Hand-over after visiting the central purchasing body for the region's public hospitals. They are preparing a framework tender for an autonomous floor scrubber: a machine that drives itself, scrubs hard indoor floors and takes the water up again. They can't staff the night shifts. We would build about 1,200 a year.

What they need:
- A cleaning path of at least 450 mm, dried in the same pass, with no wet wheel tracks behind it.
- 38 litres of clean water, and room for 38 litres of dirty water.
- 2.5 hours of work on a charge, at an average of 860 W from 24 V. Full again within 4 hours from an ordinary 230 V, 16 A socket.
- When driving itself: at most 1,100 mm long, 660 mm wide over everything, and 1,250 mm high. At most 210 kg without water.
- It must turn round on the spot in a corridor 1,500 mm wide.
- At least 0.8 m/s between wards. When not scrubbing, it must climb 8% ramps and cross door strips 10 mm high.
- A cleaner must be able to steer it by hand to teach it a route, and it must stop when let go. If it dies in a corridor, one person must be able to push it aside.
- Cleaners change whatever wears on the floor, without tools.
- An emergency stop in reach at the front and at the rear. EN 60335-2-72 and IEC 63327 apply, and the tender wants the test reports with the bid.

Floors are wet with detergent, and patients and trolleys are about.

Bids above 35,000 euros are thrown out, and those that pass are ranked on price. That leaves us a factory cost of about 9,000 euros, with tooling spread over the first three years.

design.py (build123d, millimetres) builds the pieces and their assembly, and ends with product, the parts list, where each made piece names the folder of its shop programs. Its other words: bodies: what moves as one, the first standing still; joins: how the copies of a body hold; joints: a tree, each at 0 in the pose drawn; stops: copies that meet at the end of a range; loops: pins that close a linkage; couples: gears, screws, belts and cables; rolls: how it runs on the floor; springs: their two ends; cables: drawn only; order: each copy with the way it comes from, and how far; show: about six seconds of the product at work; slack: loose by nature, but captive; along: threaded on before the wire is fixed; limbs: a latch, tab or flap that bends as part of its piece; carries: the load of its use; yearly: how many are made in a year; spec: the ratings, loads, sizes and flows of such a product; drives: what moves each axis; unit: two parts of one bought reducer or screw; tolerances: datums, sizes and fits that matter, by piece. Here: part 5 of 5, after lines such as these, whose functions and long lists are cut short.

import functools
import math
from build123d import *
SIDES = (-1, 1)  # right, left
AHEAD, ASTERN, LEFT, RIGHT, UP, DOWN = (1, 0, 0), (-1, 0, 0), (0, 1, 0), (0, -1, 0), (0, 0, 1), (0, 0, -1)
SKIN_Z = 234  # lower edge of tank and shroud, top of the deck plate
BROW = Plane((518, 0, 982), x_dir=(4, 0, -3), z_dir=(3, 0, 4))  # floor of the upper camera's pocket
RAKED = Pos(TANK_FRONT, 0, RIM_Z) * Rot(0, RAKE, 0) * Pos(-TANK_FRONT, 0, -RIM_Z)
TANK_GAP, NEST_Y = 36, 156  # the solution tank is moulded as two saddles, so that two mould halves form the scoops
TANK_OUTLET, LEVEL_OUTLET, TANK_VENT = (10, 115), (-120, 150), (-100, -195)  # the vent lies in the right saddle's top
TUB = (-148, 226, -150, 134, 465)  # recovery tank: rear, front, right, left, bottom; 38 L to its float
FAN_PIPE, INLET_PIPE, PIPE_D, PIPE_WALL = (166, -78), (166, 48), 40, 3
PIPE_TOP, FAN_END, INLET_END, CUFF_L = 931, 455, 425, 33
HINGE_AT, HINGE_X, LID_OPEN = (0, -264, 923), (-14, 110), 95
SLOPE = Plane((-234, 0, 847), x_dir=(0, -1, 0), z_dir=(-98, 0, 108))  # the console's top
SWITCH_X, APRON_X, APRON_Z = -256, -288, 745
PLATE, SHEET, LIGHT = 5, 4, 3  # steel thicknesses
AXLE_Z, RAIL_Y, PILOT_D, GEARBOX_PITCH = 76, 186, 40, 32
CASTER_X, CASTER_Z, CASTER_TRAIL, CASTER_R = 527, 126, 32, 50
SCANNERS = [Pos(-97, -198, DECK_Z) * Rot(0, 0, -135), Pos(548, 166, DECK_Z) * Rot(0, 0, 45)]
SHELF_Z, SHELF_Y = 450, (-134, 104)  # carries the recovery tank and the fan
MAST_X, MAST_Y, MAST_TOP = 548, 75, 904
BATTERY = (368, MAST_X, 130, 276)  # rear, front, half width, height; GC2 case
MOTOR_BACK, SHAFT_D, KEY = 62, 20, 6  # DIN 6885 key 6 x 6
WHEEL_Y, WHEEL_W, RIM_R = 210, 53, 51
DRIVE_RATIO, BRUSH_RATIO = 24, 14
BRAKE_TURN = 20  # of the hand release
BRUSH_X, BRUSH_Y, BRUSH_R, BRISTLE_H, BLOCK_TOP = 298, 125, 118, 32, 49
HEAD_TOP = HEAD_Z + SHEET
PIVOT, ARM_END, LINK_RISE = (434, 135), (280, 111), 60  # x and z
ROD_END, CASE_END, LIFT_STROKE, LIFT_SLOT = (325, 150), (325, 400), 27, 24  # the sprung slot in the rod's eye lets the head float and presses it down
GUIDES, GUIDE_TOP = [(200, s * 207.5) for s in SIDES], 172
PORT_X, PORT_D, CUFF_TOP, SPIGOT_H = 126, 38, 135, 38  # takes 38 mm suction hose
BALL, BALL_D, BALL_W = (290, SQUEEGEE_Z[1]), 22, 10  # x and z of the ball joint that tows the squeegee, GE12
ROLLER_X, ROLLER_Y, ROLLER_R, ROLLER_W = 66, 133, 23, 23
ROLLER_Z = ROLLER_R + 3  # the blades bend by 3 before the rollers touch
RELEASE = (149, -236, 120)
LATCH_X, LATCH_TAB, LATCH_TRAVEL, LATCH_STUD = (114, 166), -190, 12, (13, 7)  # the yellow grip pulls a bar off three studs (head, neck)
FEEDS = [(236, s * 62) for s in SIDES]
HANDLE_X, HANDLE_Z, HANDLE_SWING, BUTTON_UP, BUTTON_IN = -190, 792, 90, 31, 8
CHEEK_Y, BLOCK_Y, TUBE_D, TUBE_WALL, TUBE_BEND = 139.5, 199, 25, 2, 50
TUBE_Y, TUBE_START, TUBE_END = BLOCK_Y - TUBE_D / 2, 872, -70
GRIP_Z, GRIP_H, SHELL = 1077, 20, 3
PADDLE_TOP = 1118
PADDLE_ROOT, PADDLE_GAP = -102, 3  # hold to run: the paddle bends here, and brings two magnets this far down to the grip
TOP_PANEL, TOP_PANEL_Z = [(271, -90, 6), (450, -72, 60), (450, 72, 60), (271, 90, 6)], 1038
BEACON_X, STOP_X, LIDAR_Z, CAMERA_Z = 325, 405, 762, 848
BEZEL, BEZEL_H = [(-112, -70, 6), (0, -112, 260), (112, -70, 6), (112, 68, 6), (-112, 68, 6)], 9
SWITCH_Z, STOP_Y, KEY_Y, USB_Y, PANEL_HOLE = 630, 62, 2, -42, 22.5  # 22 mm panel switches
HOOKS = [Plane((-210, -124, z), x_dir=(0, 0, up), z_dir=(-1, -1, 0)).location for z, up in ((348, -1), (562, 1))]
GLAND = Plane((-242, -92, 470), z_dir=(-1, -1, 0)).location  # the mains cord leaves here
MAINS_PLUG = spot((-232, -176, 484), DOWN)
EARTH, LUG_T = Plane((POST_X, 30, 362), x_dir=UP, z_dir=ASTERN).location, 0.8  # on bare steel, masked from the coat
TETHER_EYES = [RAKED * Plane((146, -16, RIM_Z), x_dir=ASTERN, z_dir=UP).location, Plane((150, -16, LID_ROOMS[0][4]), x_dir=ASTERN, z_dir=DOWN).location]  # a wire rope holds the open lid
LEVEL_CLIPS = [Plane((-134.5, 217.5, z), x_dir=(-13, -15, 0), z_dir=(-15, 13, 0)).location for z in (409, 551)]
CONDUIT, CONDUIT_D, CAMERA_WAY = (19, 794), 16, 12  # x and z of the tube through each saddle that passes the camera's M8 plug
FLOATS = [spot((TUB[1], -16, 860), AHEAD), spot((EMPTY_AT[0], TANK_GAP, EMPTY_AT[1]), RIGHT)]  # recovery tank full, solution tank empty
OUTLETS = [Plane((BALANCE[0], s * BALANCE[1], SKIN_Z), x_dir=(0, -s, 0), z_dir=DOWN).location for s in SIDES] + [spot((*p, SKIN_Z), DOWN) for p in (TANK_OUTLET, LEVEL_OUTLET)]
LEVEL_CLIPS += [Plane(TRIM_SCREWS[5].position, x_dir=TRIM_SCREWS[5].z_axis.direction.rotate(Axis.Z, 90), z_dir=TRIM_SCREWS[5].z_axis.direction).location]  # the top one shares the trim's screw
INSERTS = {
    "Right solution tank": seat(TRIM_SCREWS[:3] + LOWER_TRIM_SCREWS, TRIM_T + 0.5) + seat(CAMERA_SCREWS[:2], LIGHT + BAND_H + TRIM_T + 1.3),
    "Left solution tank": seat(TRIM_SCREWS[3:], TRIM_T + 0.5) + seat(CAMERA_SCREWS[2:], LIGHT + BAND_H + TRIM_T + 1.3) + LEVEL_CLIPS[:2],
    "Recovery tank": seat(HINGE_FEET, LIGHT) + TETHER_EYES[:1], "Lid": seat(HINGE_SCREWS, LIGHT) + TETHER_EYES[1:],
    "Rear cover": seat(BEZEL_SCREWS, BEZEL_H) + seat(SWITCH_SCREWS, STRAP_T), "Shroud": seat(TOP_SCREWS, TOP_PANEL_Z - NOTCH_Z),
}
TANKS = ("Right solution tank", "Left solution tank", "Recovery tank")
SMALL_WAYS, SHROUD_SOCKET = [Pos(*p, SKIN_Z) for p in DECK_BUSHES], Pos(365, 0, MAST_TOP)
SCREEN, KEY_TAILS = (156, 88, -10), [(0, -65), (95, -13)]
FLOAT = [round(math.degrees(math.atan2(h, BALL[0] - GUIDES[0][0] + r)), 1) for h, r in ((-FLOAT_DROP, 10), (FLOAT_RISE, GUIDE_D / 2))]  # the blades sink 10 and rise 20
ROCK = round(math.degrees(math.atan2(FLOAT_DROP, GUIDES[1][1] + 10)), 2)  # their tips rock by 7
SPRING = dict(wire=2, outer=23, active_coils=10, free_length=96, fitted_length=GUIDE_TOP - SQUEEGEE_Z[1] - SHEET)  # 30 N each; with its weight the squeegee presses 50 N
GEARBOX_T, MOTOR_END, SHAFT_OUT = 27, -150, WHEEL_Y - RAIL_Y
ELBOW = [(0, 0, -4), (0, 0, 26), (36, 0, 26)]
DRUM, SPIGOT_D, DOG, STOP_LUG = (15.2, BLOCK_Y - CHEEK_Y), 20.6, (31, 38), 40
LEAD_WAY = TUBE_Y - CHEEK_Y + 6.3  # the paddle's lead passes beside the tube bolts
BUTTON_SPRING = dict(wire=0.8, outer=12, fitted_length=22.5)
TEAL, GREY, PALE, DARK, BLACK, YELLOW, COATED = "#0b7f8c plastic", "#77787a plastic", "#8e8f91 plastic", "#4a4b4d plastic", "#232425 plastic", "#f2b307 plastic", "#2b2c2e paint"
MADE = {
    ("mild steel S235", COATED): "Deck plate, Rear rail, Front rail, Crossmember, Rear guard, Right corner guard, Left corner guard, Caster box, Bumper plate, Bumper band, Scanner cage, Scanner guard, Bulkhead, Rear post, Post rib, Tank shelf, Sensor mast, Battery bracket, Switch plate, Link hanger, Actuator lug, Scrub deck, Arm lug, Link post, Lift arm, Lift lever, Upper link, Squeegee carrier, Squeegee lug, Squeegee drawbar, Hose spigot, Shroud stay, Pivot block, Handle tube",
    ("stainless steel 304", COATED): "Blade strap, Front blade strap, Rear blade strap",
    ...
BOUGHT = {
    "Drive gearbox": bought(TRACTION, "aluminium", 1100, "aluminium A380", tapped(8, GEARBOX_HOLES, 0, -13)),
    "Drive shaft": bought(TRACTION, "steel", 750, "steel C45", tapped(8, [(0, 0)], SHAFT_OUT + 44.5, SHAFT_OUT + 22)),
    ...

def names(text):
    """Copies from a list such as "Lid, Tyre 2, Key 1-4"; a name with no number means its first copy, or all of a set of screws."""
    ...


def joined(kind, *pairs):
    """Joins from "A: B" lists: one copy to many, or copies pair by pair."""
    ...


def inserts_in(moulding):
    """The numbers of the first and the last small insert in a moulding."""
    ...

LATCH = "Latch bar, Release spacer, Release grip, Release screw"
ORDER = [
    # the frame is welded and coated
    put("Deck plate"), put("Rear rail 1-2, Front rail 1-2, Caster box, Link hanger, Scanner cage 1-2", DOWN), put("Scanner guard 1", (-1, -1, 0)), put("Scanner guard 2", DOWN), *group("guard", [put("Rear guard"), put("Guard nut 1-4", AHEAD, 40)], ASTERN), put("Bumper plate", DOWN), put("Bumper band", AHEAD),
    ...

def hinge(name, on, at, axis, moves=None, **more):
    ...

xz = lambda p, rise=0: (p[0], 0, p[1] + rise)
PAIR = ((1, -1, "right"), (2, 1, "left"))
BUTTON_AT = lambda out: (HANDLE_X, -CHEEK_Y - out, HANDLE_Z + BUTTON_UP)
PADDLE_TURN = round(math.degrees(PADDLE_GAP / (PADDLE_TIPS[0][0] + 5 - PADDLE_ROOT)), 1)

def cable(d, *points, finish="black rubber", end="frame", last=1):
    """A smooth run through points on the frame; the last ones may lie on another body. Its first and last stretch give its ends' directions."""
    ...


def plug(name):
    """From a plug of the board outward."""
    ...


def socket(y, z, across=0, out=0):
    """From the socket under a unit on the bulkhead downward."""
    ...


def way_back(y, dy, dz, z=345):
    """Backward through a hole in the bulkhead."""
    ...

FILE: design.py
def way_to_console(k):
    y, z, across, up = (TUB[3] + NEST_Y) / 2, 666 + 7 * k, 8 * (k % 3), 9 * (k // 3)
    return [*way_back(-16, across, up - 8, 680), (238, across - 4, 672 + up), (239, 70, z), (230, y - 17, z), (196, y, z), (160, y, z), (-80, y, z), (-118, y, z), (-150, y - 17, z + 10), (-158, 50, z + 38), (-170, across - 8, 714 + up)]


def way_from_charger(k):
    """Through the post, past the fan and through the bulkhead."""
    dz = 8 * (k - 1)
    start = [(-190, -10 + 7 * (k - 1), z) for z in (394, 384)]
    return [*start, (-194, -26, 354 + dz), (-170, -48, 345 + dz), (-150, -56, 345 + dz), (-90, -134, 345 + dz), (-40, -136, 345 + dz), (150, -136, 345 + dz), (200, -136, 345 + dz), (228, -112, 345 + dz), *back(way_back(-60, 13, dz))]


def slack_loop(k, *end):
    """From the shroud's plug; 300 long, so that the shroud comes 200 forward before it is unplugged."""
    x, _, z = SHROUD_SOCKET.position
    return [(x, 4 * k, z + 30), (x, 4 * k, z + 40), (x + 26, 30 + 5 * k, z + 52), (x + 66, 36 + 5 * k, z + 22), (x + 86, 5 * k, z + 14), (x + 66, 5 * k - 36, z + 24), (x + 26, 5 * k - 30, z + 60), *end]


COMPUTER_AT, BRUSH_DRIVER_AT, TRACTION_AT, CONTACTOR_AT, FUSE_AT = (0, 698), (-135, 396), (-135, 546), (125, 428), (130, 354)
POLES = [[(BATTERY[0] + 60, s * 60, SKIN_Z + BATTERY[3] + 14 + up) for up in (0, 8)] for s in SIDES]
CORD_LOOP = [(-21, -2), (0, -21), (21, -2), (29, 110), (21, 216), (0, 235), (-21, 216), (-29, 110)]  # across and up from the lower hook
cord = lambda across, up, out: (HOOKS[0] * Pos(-up, across, out)).position
back = lambda points: points[::-1]
RED, CLEAR_TUBE = "red rubber", "clear"
LEAD_Y = CHEEK_Y + LEAD_WAY
GO_LEAD = [(HANDLE_X, LEAD_Y - 9, HANDLE_Z), (HANDLE_X, LEAD_Y, HANDLE_Z + 9), *((HANDLE_X, LEAD_Y, z) for z in (820, 930, 950)), (HANDLE_X, TUBE_Y, 1027), (-175, TUBE_Y, 1062), (-140, TUBE_Y, 1079),
           (-80, 182, 1081), (-64, 179, 1081), (-44, 170, 1081), (0, 150, 1082), (12, 96, 1086), (14, 52, 1091), (14, 38, 1091)]  # through the left hub and tube to the go sensor
TETHER = [(104, -18, 930), (50, -30, 932), (40, -88, 940), (80, -114, 948), (120, -86, 954), (70, -50, 962), (100, -18, 972)]  # its slack lies in the lid's air chamber

# Rails: battery 24 V 100 A through the main fuse; switched 24 V through the contactor to both drivers; 24 V 7.5 A from the fuse block to the board, whose key switch wakes it; 24 V 7.5 A from the fuse block to the computer,
# which wakes on the CAN bus and feeds display, lidar and scanners with 24 V 2 A and the cameras with 5 V 2 A; 3.3 V 0.5 A from the board's converter; 230 V 5 A to the charger, and 24 V 40 A from it to the battery.
# Stop loop, 24 V 3.4 A: both stop buttons and the charger's inhibit contact lie in series, and feed the contactor's coil, the lift bridge, the pump and the valve; open, it cuts every drive and the brakes close.
# Traction driver: both wheel motors (2 x 40 A), their brakes and encoders. Brush and fan driver: three motors (3 x 35 A) and their Hall encoders.
# Board: lift actuator (limited to 2.1 A) with potentiometer, pump, valve, beacon, contactor coil, float switches (the recovery tank's shuts off pump and valve at once, and the fan once the floor is dry), go sensor, stop loop; no two of its plugs are alike. Display: both keypads.
# While both channels of the go sensor see the paddle pressed, both wheels pull alike and the handle steers; let go, they stop. Computer: lidar, scanners, cameras. One CAN bus joins them all.
CABLES = [
    # 16 mm2 battery leads
    cable(8, *POLES[1], (396, 80, 556), (346, 112, 510), (340, 117, 380), (322, 117, 326), (290, 117, 320), *back(socket(*FUSE_AT, -8)), finish=RED),
    cable(8, *socket(*FUSE_AT, 8), (290, 156, 318), (304, 182, 350), (296, 166, 392), *back(socket(*CONTACTOR_AT, 8)), finish=RED),
    cable(8, *socket(*CONTACTOR_AT, -8, 4), (282, 88, 402), (280, 56, 440), (280, 16, 484), (280, -32, 470), (280, -56, 400), (280, -96, 362), *back(socket(*BRUSH_DRIVER_AT, 10, 4)), finish=RED),
    cable(8, *socket(*CONTACTOR_AT, -8, -4), (272, 96, 404), (272, 72, 440), (272, 40, 500), (272, -40, 524), (272, -104, 520), *back(socket(*TRACTION_AT, 10, -4)), finish=RED),
    cable(8, *POLES[0], (396, -80, 556), (340, -112, 524), (302, -124, 520), *back(socket(*TRACTION_AT, 10, 4))),
    cable(8, *POLES[0], (400, -50, 560), (346, -44, 510), (344, -50, 400), (312, -96, 356), *back(socket(*BRUSH_DRIVER_AT, 10, -4))),
    *(cable(7, *way_from_charger(k), (304, -40, 358 + 6 * k), (330, -26, 364 + 8 * k), (BATTERY[0] - 14, -26, 364 + 8 * k), finish=finish) for k, finish in enumerate((RED, "black rubber"))),  # charger, 10 mm2 each
    cable(5, *way_from_charger(2), (284, -40, 384), (294, 0, 470), (300, 50, 600), (300, 84, 664), *back(plug("stops"))),  # its inhibit contact
    cable(6, *POLES[0], (404, -30, 562), (356, 96, 524), (350, 128, 380), (326, 134, 318), (292, 130, 316), *back(socket(*FUSE_AT, 4, 5))),  # negative bar
    # motors, brakes and encoders
    *(cable(d, *socket(*TRACTION_AT, -10 + 7 * k, 4 - 8 * j), (300, -150 + 10 * k, 522 - 3 * j), (320 + 9 * j, -150 + 10 * k, 480), (320 + 9 * j, -120 + 10 * k, 380), (296, -72 + 10 * k, 345 - 9 * j), *way_back(-60, -10 + 10 * k, -9 * j), (226 - 10 * j, -24 + 10 * k, 322), (226 - 10 * j, -20 + 10 * k, 236),
            (170, -44 + 10 * k, 218 - 9 * j), (20, -40 + 10 * k, 212 - 9 * j), (-44, s * (y - 10), 150), (-MOTOR_BACK, s * y, top + 10), (-MOTOR_BACK, s * y, top))
      for k, s in enumerate(SIDES) for j, (d, y, top) in enumerate(((8, 56, AXLE_Z + 42.5), (5, 27, AXLE_Z + 41)))),
    cable(8, *socket(*BRUSH_DRIVER_AT, -10), (300, -160, 340), (370, -165, 290), (385, -165, 232), (398, -158, 190), (390, -140, 156), (362, -BRUSH_Y, 150), (BRUSH_X + 52, -BRUSH_Y, 150), end="head", last=2),
    cable(8, *socket(*BRUSH_DRIVER_AT, -2, 4), (284, -120, 300), (276, -60, 262), (276, 60, 262), (340, 150, 280), (378, 165, 264), (385, 165, 232), (398, 158, 190), (390, 140, 156), (362, BRUSH_Y, 150), (BRUSH_X + 52, BRUSH_Y, 150), end="head", last=2),
    cable(11, *socket(*BRUSH_DRIVER_AT, -2, -4), (286, -116, 356), (290, -84, 356), *way_back(-60, -8, 11), (224, -76, 362), (FAN_PIPE[0] + 44, FAN_PIPE[1], 364)),  # fan, 3 x 4 mm2 and its Hall leads
    # controller board; each of these has both its leads
    cable(5, *socket(*FUSE_AT, 0, -4), (280, 96, 326), (300, 74, 380), (300, 76, 520), *back(plug("supply")), finish=RED),
    cable(5, *plug("lift"), (330, 96, 530), (334, 84, 380), (326, 76, 304), (CASE_END[0], 66, 290), (CASE_END[0], 57, 290), end="actuator case", last=2),
    cable(3, *plug("position"), (326, 132, 600), (350, 92, 500), (346, 80, 380), (330, 74, 314), (CASE_END[0], 66, 302), (CASE_END[0], 57, 302), end="actuator case", last=2),
    cable(4, *plug("coil"), (326, 154, 520), (328, 150, 430), (300, 132, 406), *back(socket(*CONTACTOR_AT, 0, 4))),
    cable(4, *plug("pump"), (328, 112, 520), (326, 96, 400), (292, 68, 352), *way_back(60, 4, 6), (200, 44, 338), (60, 26, 336), (10, 24, 280), (4, 26, 232), (-4, 50, 212), (-20, 68, 211), (-31, 70, 211)),
    cable(4, *plug("valve"), (332, 126, 520), (332, 100, 400), (294, 62, 344), *way_back(60, -4, -2), (226, 26, 326), (224, 24, 236), (180, 34, 220), (100, 28, 220), (84, -50, 220), (66, -84, 212), (50, -85, 211)),
    cable(3, *plug("floats"), (316, 112, 600), (332, 90, 420), (294, 74, 360), *way_back(60, 10, 12), (180, 60, 350), (40, 40, 344), (-30, 10, 316), (-44, 4, 280), *((FLOATS[1] * Pos(0, 0, z)).position for z in (24, 14))),
    cable(3, *plug("floats"), (298, 80, 664), (286, 10, 668), *way_back(-16, -8, -10, 680), (238, -22, 720), (248, -16, 830), (249, -16, 851), *((FLOATS[0] * Pos(0, 0, z)).position for z in (16, 14))),
    cable(4, *plug("beacon"), (330, 150, 620), (352, 40, 820), (361, 4, 866), (361, 4, MAST_TOP - 27)), cable(4, *slack_loop(1, (344, -6, 976), (BEACON_X, 0, 1000), (BEACON_X, 0, TOP_PANEL_Z - 27))),
    cable(4, *plug("stops"), (330, 80, 690), (360, 20, 820), (366, -3, 866), (366, -3, MAST_TOP - 27)), cable(4, *slack_loop(-1, (396, -10, 986), (STOP_X, 0, 1000), (STOP_X, 0, TOP_PANEL_Z - 27))),
    cable(4, *plug("stops"), (296, 60, 668), *way_to_console(2), (-200, 30, 680), (-216, STOP_Y, 636), (SWITCH_X + 25, STOP_Y, SWITCH_Z)),
    cable(4, *plug("key"), (292, 50, 660), *way_to_console(1), (-200, KEY_Y, 680), (-216, KEY_Y, 636), (SWITCH_X + 25, KEY_Y, SWITCH_Z)),
    cable(5, *plug("CAN"), (300, 110, 676), (290, 40, 672), *back(socket(*COMPUTER_AT, 11))),
    cable(3, *plug("handle"), (300, 100, 682), (288, 30, 676), *way_to_console(0), (-184, 0, 730), (-190, 70, 780), (HANDLE_X, 116, HANDLE_Z), (HANDLE_X, 150, HANDLE_Z), *GO_LEAD, end="handle", last=len(GO_LEAD)),
    *(cable(0.5, *((SLOPE * Pos(p)).position for p in ((x, y, BEZEL_H), (x, y, 4), (u + (x - u) / 3, v + (y - v) / 3, 2), (u, v, 2))), finish=CLEAR_TUBE) for (x, y), (u, v) in zip(KEY_TAILS, ((0, -58), (83, -13)))),  # keypad tails
    # computer, console and sensors
    cable(5, *socket(*FUSE_AT, 0, 4), (292, 100, 330), (308, 68, 380), (308, 66, 520), (306, 44, 640), *back(socket(*COMPUTER_AT, 13, -5)), finish=RED),
    cable(4, *socket(*COMPUTER_AT, -11), (300, -40, 660), (312, -70, 560), (296, -110, 524), *back(socket(*TRACTION_AT, 3))),
    cable(4, *socket(*TRACTION_AT, -13), (290, -180, 522), (312, -190, 470), (300, -176, 384), *back(socket(*BRUSH_DRIVER_AT, -13, -5))),
    cable(5, *socket(*COMPUTER_AT, -6, -4), *way_to_console(3), (-196, -6, 770), (SLOPE * Pos(0, 0, -22)).position, (SLOPE * Pos(0, 0, -8)).position),
    cable(4, *socket(*COMPUTER_AT, -2, -4), *way_to_console(4), (-200, -24, 690), (-216, USB_Y, 636), (SWITCH_X + 25, USB_Y, SWITCH_Z)),
    cable(6, *socket(*COMPUTER_AT, 0, 4), (310, 0, 670), (440, 0, 730), (530, 0, LIDAR_Z), (MAST_X + SHEET, 0, LIDAR_Z)),
    cable(3, *socket(*COMPUTER_AT, 6, 4), (312, 14, 672), (470, 70, 790), (540, 84, 840), (560, 70, CAMERA_Z), (560, 24, CAMERA_Z), (560, 12, CAMERA_Z)),
    cable(3, *socket(*COMPUTER_AT, -6, 4), (312, -10, 674), (366, -4, 800), (369, 3, 866), (369, 3, MAST_TOP - 27)), cable(3, *slack_loop(0, (440, 0, 950), (BROW * Pos(0, 0, -24)).position, BROW.origin)),
    *(cable(2, *socket(*COMPUTER_AT, 4 * s, -6), *way_back(-16, 6 * s - 4, 6, 680), (238, 16 * s - 20, 690), (238, s * 90, 720), (222, s * 148, 760), *((CONDUIT[0] + x, s * y, CONDUIT[1]) for x, y in ((170, 153), (160, 153), (20, 153), (8, 153), (0, 161), (0, 173), (0, 260)))) for s in SIDES),
    cable(4, *socket(*COMPUTER_AT, 10, 4), (316, 30, 660), (354, 120, 520), (380, 172, 320), (392, 172, 232), (430, 150, 212), (500, 128, 208), (SCANNERS[1] * Pos(-36, 0, -20)).position, (SCANNERS[1] * Pos(-25, 0, -20)).position),
    cable(4, *socket(*COMPUTER_AT, 4), (296, 24, 640), (292, 56, 480), (288, 56, 380), *way_back(60, -8, 10), (200, 30, 330), (40, 12, 326), (-10, 4, 280), (-20, -2, 230), (-28, -70, 212), (SCANNERS[0] * Pos(-50, 0, -20)).position, (SCANNERS[0] * Pos(-25, 0, -20)).position),
    # three-core mains cord, wound on its hooks
    cable(8, (-190, -16, 394), (-190, -16, 386), (-196, -60, 378), (-200, -80, 420), (-212, -77, 460), *((GLAND * Pos(0, 0, z)).position for z in (-19, -15, 12, 18)), cord(-40, 90, 34), *(cord(u, v, out) for out in (22, 13, 5) for u, v in CORD_LOOP), cord(-22, 40, 4), cord(-26, 130, 8), *((MAINS_PLUG * Pos(0, 0, z)).position for z in (-24, 0, 34)), end="mains plug", last=2),
    cable(3, (-190, 2, 394), (-190, 2, 388), (-184, 18, 388), *((EARTH * Pos(x, 0, 2.5)).position for x in (22, 16)), finish="green rubber"),  # the cord's earth core, on its own screw
    # the lid's wire rope is taut 2 degrees before the hinge's stop
    cable(2, (TETHER_EYES[0] * Pos(16, 0, 2.5)).position, *TETHER, (TETHER_EYES[1] * Pos(16, 0, 2.5)).position, finish="stainless steel", end="lid", last=4),
    # foam-lined exhaust hose, out under the deck; the hose that joins the saddles
    cable(34, (FAN_PIPE[0] - 99, FAN_PIPE[1], SHELF_Z - 28), (58, FAN_PIPE[1], 420), (38, -62, 384), (32, -22, 338), (30, -6, 296), (30, -4, 240), (30, -4, 216)),
    cable(25, *((p * Pos(ELBOW[-1])).position for p in OUTLETS[:2])),
    # wire-wound stretch hose, 230 long at rest and 245 to 310 over lift and float; clean-water tubes; level tube, which also drains the saddles
    cable(PORT_D + 6, (*INLET_PIPE, INLET_END - 5), (163, 42, 396), (138, 6, 300), (PORT_X, 0, 180), (PORT_X, 0, CUFF_TOP), end="squeegee", last=2),
    cable(9, (TANK_OUTLET[0] - 22, TANK_OUTLET[1], 206), (-24, 115, 204), (-56, 124, 182), (-68, 104, 175), (-68, 93, 175), finish=CLEAR_TUBE),
    cable(9, (-68, 47, 175), (-68, 36, 175), (-30, -10, 178), (16, -46, 185), (20, -66, 185), finish=CLEAR_TUBE),
    *(cable(8, (38, -85, 185), (56, -80, 185), (110, -50, 186), (180, s * 30 - 10, 176), (x - 8, y * 0.9, 140), (x, y, HEAD_TOP + 34), (x, y, HEAD_TOP + 22), finish=CLEAR_TUBE, end="head", last=2) for s, (x, y) in zip(SIDES, FEEDS)),
    cable(12, (*LEVEL_OUTLET, SKIN_Z - 30), (*LEVEL_OUTLET, 196), (-144, 168, 180), (-168, 200, 212), (-156, 211, 290), *((LEVEL_CLIPS[k] * Pos(15, v, 7.5)).position for k, v in ((0, -20), (0, 10), (1, -10), (1, 10), (2, -220), (2, -20), (2, 46))), finish=CLEAR_TUBE),
]
product = {
    "name": "Tennant autonomous floor scrubber robot",
    "yearly": 1200,
    "pieces": {**{name: {"folder": name.lower().replace(" ", "_"), "material": material, "finish": finish} for (material, finish), text in MADE.items() for name in text.split(", ")},
               "Pivot cap": {"folder": "lock_button", "material": "PP", "finish": BLACK}, **BOUGHT},
    "bodies": {
        "frame": [],
        **{f"{word} wheel": names(f"Drive shaft {k}, Wheel hub {k}, Tyre {k}, Wheel key {k}, Hub washer {k}, Wheel screw with thread lock {k}") for k, _, word in PAIR},
        **{f"{word} drive rotor": names(f"Drive rotor {k}") for k, _, word in PAIR},
        "caster swivel": names("Caster fork"), "caster wheel": names("Caster wheel"),
        "lift arms": names("Lift bar, Lift lever, Lift arm 1-2, Pivot bolt 1-2, Pivot bush 3-4, Actuator bolt 1, Jam nut 5"),
        "upper link": names("Upper link, Pivot bush 5-6"), "actuator case": names("Actuator case"), "actuator rod": names("Actuator rod, Rod slider, Pressure spring"),
        "head": names("Scrub deck, Arm lug 1-2, Link post, Pivot bolt 3-4, Pivot bolt 6, Brush motor 1-2, Spindle bearing 1-4, Motor bolt, Motor nut 1-8, Feed barb 1-2, Jam nut 1-2, Jam nut 4, Jam nut 9-10, Right side blade, Left side blade, Blade strap 1-2, Strap latch 1-2, Blade stud 9-12, Squeegee lug, Ball bolt, Jam nut 11, Guide pin 1-2, Guide ring 1-2, Guide screw with thread lock, Guide washer 1-2, Squeegee spring 1-2"),
        **{f"{word} brush": names(f"Brush shaft {k}, Brush hub {k}, Brush key {k}, Hub washer {k + 2}, Brush hub screw with thread lock {k}, Magnet {3 * k - 2}-{3 * k}, Brush block {k}, Bristles {k}, Brush ring {k}, Ring screw {3 * k - 2}-{3 * k}") for k, _, word in PAIR},
        **{f"{word} brush rotor": names(f"Brush rotor {k}") for k, _, word in PAIR},
        "ball": names("Ball"), "squeegee latch": names(LATCH), "handle lock": names("Lock plunger, Lock button"),
        "squeegee": names("Squeegee carrier, Squeegee drawbar, Ball race, Hose spigot, Port seal, Hose cuff, Hose clamp 1, Latch screw 1-2, Latch spring, Jam nut 7-8, Roller axle 1-2, Roller clip 1-2, Squeegee body, Squeegee stud 1-3, Blind insert 13-15, Front blade, Front blade strap, Rear blade, Rear blade strap, Blade stud 1-8, Blade nut 1-8"),
        **{f"{word} brake release": names(f"Brake lever {k}") for k, _, word in PAIR},
        **{f"{word} roller": names(f"Roller {k}") for k, _, word in PAIR},
        "fan": names("Impeller"), "mains plug": names("Mains plug"),
        "lid": names("Lid, Lid gasket, Hinge leaf, Hinge screw 3-6, Tether eye 2, Tether screw 2, Small insert %d-%d" % inserts_in("Lid")),
        "handle": names("Right hub drum, Left hub drum, Lock spring, Go sensor, Paddle magnet 1-2, Pivot cap 1-2, Pivot block 1-2, Block screw, Handle tube 1-2, Tube bolt, Tube washer 1-12, Dome nut 1-6, Lower grip, Upper grip, Grip paddle, Tube screw, Grip screw, Paddle screw"),
    },
    "joins": [
        # MIG fillet welds; standpipes and conduits are welded with polyethylene rod
        *joined("weld", "Deck plate: Rear rail 1-2, Front rail 1-2, Caster box, Link hanger, Scanner cage 1-2, Rear guard, Bulkhead, Rear post", "Scanner cage 1-2: Scanner guard 1-2", "Rear guard: Rear rail 1-2, Guard nut 1-4", "Bumper plate: Front rail 1-2, Bumper band", "Tank shelf: Bulkhead, Rear post", "Rear post: Post rib", "Squeegee carrier: Squeegee drawbar, Hose spigot", "Sensor mast: Shroud stay", "Blade strap 1-2: Strap latch 1-2", "Bulkhead: Actuator lug", "Scrub deck: Arm lug 1-2, Link post, Squeegee lug", "Lift bar: Lift arm 1-2, Lift lever", "Recovery tank: Fan pipe, Inlet pipe", "Right solution tank, Left solution tank: Camera conduit 1-2"),
        *joined("press", "Front rail 1-2: Pivot bush 1-2", "Lift arm 1-2: Pivot bush 3-4", "Upper link: Pivot bush 5-6", "Squeegee drawbar: Ball race", "Roller axle 1-2: Roller clip 1-2", "Deck plate: Mast dowel 1-2", "Lock plunger: Lock button", "Right hub drum: Pivot cap 1", "Left hub drum: Pivot cap 2"),
        # spin welds
        *joined("weld", "Right solution tank: Large boss 1-3, Outlet boss 1, Tank vent", "Left solution tank: Large boss 4-6, Outlet boss 2-4", "Recovery tank: Large boss 7-8, Drain barb", *("%s: Small boss %d-%d" % (name, *inserts_in(name)) for name in TANKS)),
        # knurled inserts
        *joined("press", "Large boss 1-8: Blind insert 1-6, Blind insert 11-12", "Shroud: Blind insert 7-10", "Squeegee body: Blind insert 13-15", "Small boss 1-{0}: Small insert 1-{0}".format(inserts_in(TANKS[-1])[1]), *("%s: Small insert %d-%d" % (name, *inserts_in(name)) for name in INSERTS if name not in TANKS)),
        # foam and rubber
        *joined("press", "Lid: Lid gasket", "Fan: Exhaust cuff", "Deck plate: Small grommet 1-2", "Bulkhead: Large grommet 1-3", "Rear post: Large grommet 4-5, Lead bush", "Hose spigot, Inlet pipe: Hose cuff, Pipe cuff", "Fan pipe: Screen collar", "Inlet pipe: Inlet elbow"),
        *joined("press", "Recovery tank, Left solution tank: Port grommet 1-2", "Port grommet 1-2: Float switch 1-2"),
        *joined("glue", "Top panel: Panel gasket", "Squeegee carrier: Port seal", "Upper grip: Go sensor", "Grip paddle: Paddle magnet 1-2", "Tank shelf: Fan gasket", "Battery bracket 1-3: Battery pad 1-3", "Bulkhead: Bulkhead seal 1-2", "Display bezel: Display, Keypad, Side keypad", "Brush hub 1: Magnet 1-3", "Brush hub 2: Magnet 4-6", "Brush block 1-2: Bristles 1-2"),  # self-adhesive foam, bonded glass and magnets; the tufts are stapled in
        *joined("overmould", "Tyre 1-2: Wheel hub 1-2"), *joined("magnet", "Brush ring 1: Magnet 1-3", "Brush ring 2: Magnet 4-6"), *joined("clamp", "Drain hose: Hose clip 1-3", "Hose cuff, Pipe cuff: Hose clamp 1-2"), *joined("press", "Drain barb: Drain hose"),
        *joined("rests", "Debris basket: Recovery tank", "Fill cover: Left solution tank"),
    ],
    "joints": [
        *(hinge(f"{word} wheel", "frame", (0, s * WHEEL_Y, AXLE_Z), LEFT) for _, s, word in PAIR),
        *(hinge(f"{word} drive rotor", "frame", (-MOTOR_BACK, s * 100, AXLE_Z), LEFT) for _, s, word in PAIR),
        hinge("caster swivel", "frame", (CASTER_X, 0, 110), UP), hinge("caster wheel", "caster swivel", (CASTER_X - CASTER_TRAIL, 0, CASTER_R), LEFT),
        hinge("lift arms", "frame", xz(PIVOT), LEFT), hinge("head", "lift arms", xz(ARM_END), LEFT), hinge("upper link", "frame", xz(PIVOT, LINK_RISE), LEFT), hinge("actuator case", "frame", xz(CASE_END), LEFT),
        {"name": "head lift", "type": "slide", "on": "actuator case", "moves": "actuator rod", "at": list(xz(CASE_END)), "axis": list(UP), "range": [-LIFT_SLOT, LIFT_STROKE]},
        *(hinge(f"{word} {what}", "head", (BRUSH_X, s * BRUSH_Y, z), UP) for _, s, word in PAIR for what, z in (("brush", 80), ("brush rotor", 140))),
        hinge("squeegee float", "head", xz(BALL), LEFT, "ball", range=FLOAT, after={"head lift": LIFT_STROKE}, holds_by="load"),
        hinge("squeegee rock", "ball", xz(BALL), AHEAD, "squeegee", range=[-ROCK, ROCK], after={"head lift": LIFT_STROKE}, holds_by="load"),
        {"name": "squeegee latch", "type": "slide", "on": "squeegee", "moves": "squeegee latch", "at": list(RELEASE), "axis": list(RIGHT), "range": [0, LATCH_TRAVEL]},
        *(hinge(f"{word} brake release", "frame", (-MOTOR_BACK, s * (RAIL_Y + MOTOR_END - 4), AXLE_Z), (0, s, 0), range=[0, BRAKE_TURN], holds_by=[f"Drive brake-{k}", f"Brake lever-{k}"]) for k, s, word in PAIR),
        *(hinge(f"{word} roller", "squeegee", (ROLLER_X, s * ROLLER_Y, ROLLER_Z), LEFT) for _, s, word in PAIR),
        hinge("fan", "frame", (*FAN_PIPE, SHELF_Z - 60), UP),
        {"name": "mains plug", "type": "ball", "on": "frame", "moves": "mains plug", "at": list(MAINS_PLUG.position), "axis": list(UP), "slack": True},  # it dangles on its cord
        hinge("handle", "frame", (HANDLE_X, 0, HANDLE_Z), RIGHT, range=[0, HANDLE_SWING], after={"handle lock": BUTTON_IN}, holds_by=["Hub stator-1", "Lock plunger-1"]),
        {"name": "handle lock", "type": "slide", "on": "handle", "moves": "handle lock", "at": list(BUTTON_AT(DRUM[1])), "axis": list(LEFT), "range": [0, BUTTON_IN]},
        hinge("lid", "frame", (RAKED * Pos(HINGE_AT)).position, RAKED.x_axis.direction, range=[0, LID_OPEN], after={"handle lock": BUTTON_IN, "handle": HANDLE_SWING}, holds_by="hand"),  # open, its weight lies past centre, and its wire rope takes a push
    ],
    "limbs": [{"name": "go paddle", "of": "Grip paddle-1", "box": [[PADDLE_ROOT, -220, 1020], [40, 220, 1125]], "at": [PADDLE_ROOT, 0, PADDLE_TOP - SHELL / 2], "axis": list(LEFT), "range": [0, PADDLE_TURN], "with": names("Paddle magnet 1-2")}],
    "loops": [{"between": ["upper link", "head"], "at": list(xz(ARM_END, LINK_RISE)), "axis": list(LEFT)}, {"between": ["actuator rod", "lift arms"], "at": list(xz(ROD_END)), "axis": list(LEFT)}],
    "stops": [
        {"joint": "handle", "at": 0, "between": ["Hub stator-1", "Right hub drum-1"]}, {"joint": "handle", "at": HANDLE_SWING, "between": ["Hub stator-1", "Right hub drum-1"]},
        {"joint": "lid", "at": 0, "between": ["Lid gasket-1", "Recovery tank-1"]}, {"joint": "lid", "at": LID_OPEN, "between": ["Hinge leaf-1", "Hinge base-1"]},
        {"joint": "squeegee float", "at": FLOAT[0], "between": ["Squeegee carrier-1", "Guide ring-1"]}, {"joint": "squeegee float", "at": FLOAT[1], "between": ["Squeegee carrier-1", "Guide pin-1"]},
        {"joint": "squeegee rock", "at": ROCK, "between": ["Squeegee carrier-1", "Guide ring-1"]}, {"joint": "squeegee rock", "at": -ROCK, "between": ["Squeegee carrier-1", "Guide ring-2"]},
        {"joint": "squeegee latch", "at": 0, "between": ["Release grip-1", "Squeegee carrier-1"]}, {"joint": "squeegee latch", "at": LATCH_TRAVEL, "between": ["Latch bar-1", "Latch screw-1"]},
        {"joint": "handle lock", "at": 0, "between": ["Lock plunger-1", "Right hub drum-1"]}, {"joint": "handle lock", "at": BUTTON_IN, "between": ["Lock button-1", "Right hub drum-1"]},
        {"joint": "go paddle", "at": PADDLE_TURN, "between": ["Paddle magnet-1", "Upper grip-1"]},
        *({"joint": f"{word} brake release", "at": at, "between": [f"Brake lever-{k}", f"Drive brake-{k}"]} for k, _, word in PAIR for at in (0, BRAKE_TURN)),
    ],
    "couples": [
        *({"follows": f"{word} drive rotor", "drive": f"{word} wheel", "ratio": -DRIVE_RATIO, "between": [f"Drive rotor-{k}", f"Drive shaft-{k}"], "unit": True} for k, _, word in PAIR),
        *({"follows": f"{word} brush rotor", "drive": f"{word} brush", "ratio": BRUSH_RATIO, "between": [f"Brush rotor-{k}", f"Brush shaft-{k}"], "unit": True} for k, _, word in PAIR),
    ],
    "springs": [
        *({"copy": f"Squeegee spring-{k + 1}", "from": ["head", [x, y, GUIDE_TOP]], "to": ["squeegee", [x, y, GUIDE_TOP - SPRING["fitted_length"]]]} for k, (x, y) in enumerate(GUIDES)),
        {"copy": "Latch spring-1", "from": ["squeegee", [RELEASE[0], RELEASE[1] + SHEET, RELEASE[2]]], "to": ["squeegee latch", [RELEASE[0], LATCH_TAB, RELEASE[2]]]},
        {"copy": "Lock spring-1", "from": ["handle", list(BUTTON_AT(DRUM[1] + 5 - BUTTON_SPRING["fitted_length"]))], "to": ["handle lock", list(BUTTON_AT(DRUM[1] + 5))]},
    ],
    "drives": [
        *({"joint": f"{word} wheel", "by": [f"Drive motor-{k}", f"Drive rotor-{k}"], "rated": 16, "peak": 40, "speed": 750, "brake": True} for k, _, word in PAIR),
        *({"joint": f"{word} brush", "by": [f"Brush motor-{k}", f"Brush rotor-{k}"], "rated": 8, "peak": 20, "speed": 1320} for k, _, word in PAIR),
        {"joint": "head lift", "by": ["Actuator case-1", "Actuator rod-1"], "rated": 1000, "peak": 1200, "speed": 10, "brake": True},
        {"joint": "fan", "by": ["Fan-1", "Impeller-1"], "rated": 0.2, "peak": 0.4, "speed": 96000},
    ],
    "rolls": {"along": list(AHEAD), "wheels": [["right wheel", "Tyre-1"], ["left wheel", "Tyre-2"], ["caster wheel", "Caster wheel-1"]]},
    "carries": [{"on": ["Recovery tank-1"], "newtons": 380}, {"on": ["Right solution tank-1", "Left solution tank-1"], "newtons": 500}],  # rated 38 L each; the saddles hold 50 L to the brim
    "tolerances": {"together": [["Deck plate", "Sensor mast"]]},
    "cables": CABLES,
    "order": ORDER,
    "show": [
        {"move": {"head lift": LIFT_STROKE}, "seconds": 0.7}, {"move": {"head lift": 0}, "light": True, "seconds": 0.7},
        {"move": {"roll": 900, "right brush": 1980, "left brush": -1980, "fan": 3600}, "seconds": 1.5, "steady": True},
        {"move": {"handle lock": BUTTON_IN}, "seconds": 0.2}, {"move": {"handle": HANDLE_SWING, "head lift": LIFT_STROKE}, "seconds": 1}, {"move": {"lid": LID_OPEN}, "seconds": 0.9}, {"move": {"lid": 0}, "seconds": 0.6},
        {"move": {"handle": 0, "head lift": 0}, "seconds": 0.7}, {"move": {"handle lock": 0}, "seconds": 0.2},
    ],
    "spec": {"size": [960, None, 1120], "grams": 190000, "volts": 24, "watts": 860, "run_hours": 2.5,
             "flows": [{"of": "air", "bar": 0.1, "in": [*INLET_PIPE, INLET_END - 2], "out": [FAN_PIPE[0] - 78, FAN_PIPE[1], SHELF_Z - 28], "bore": 12}]},
}
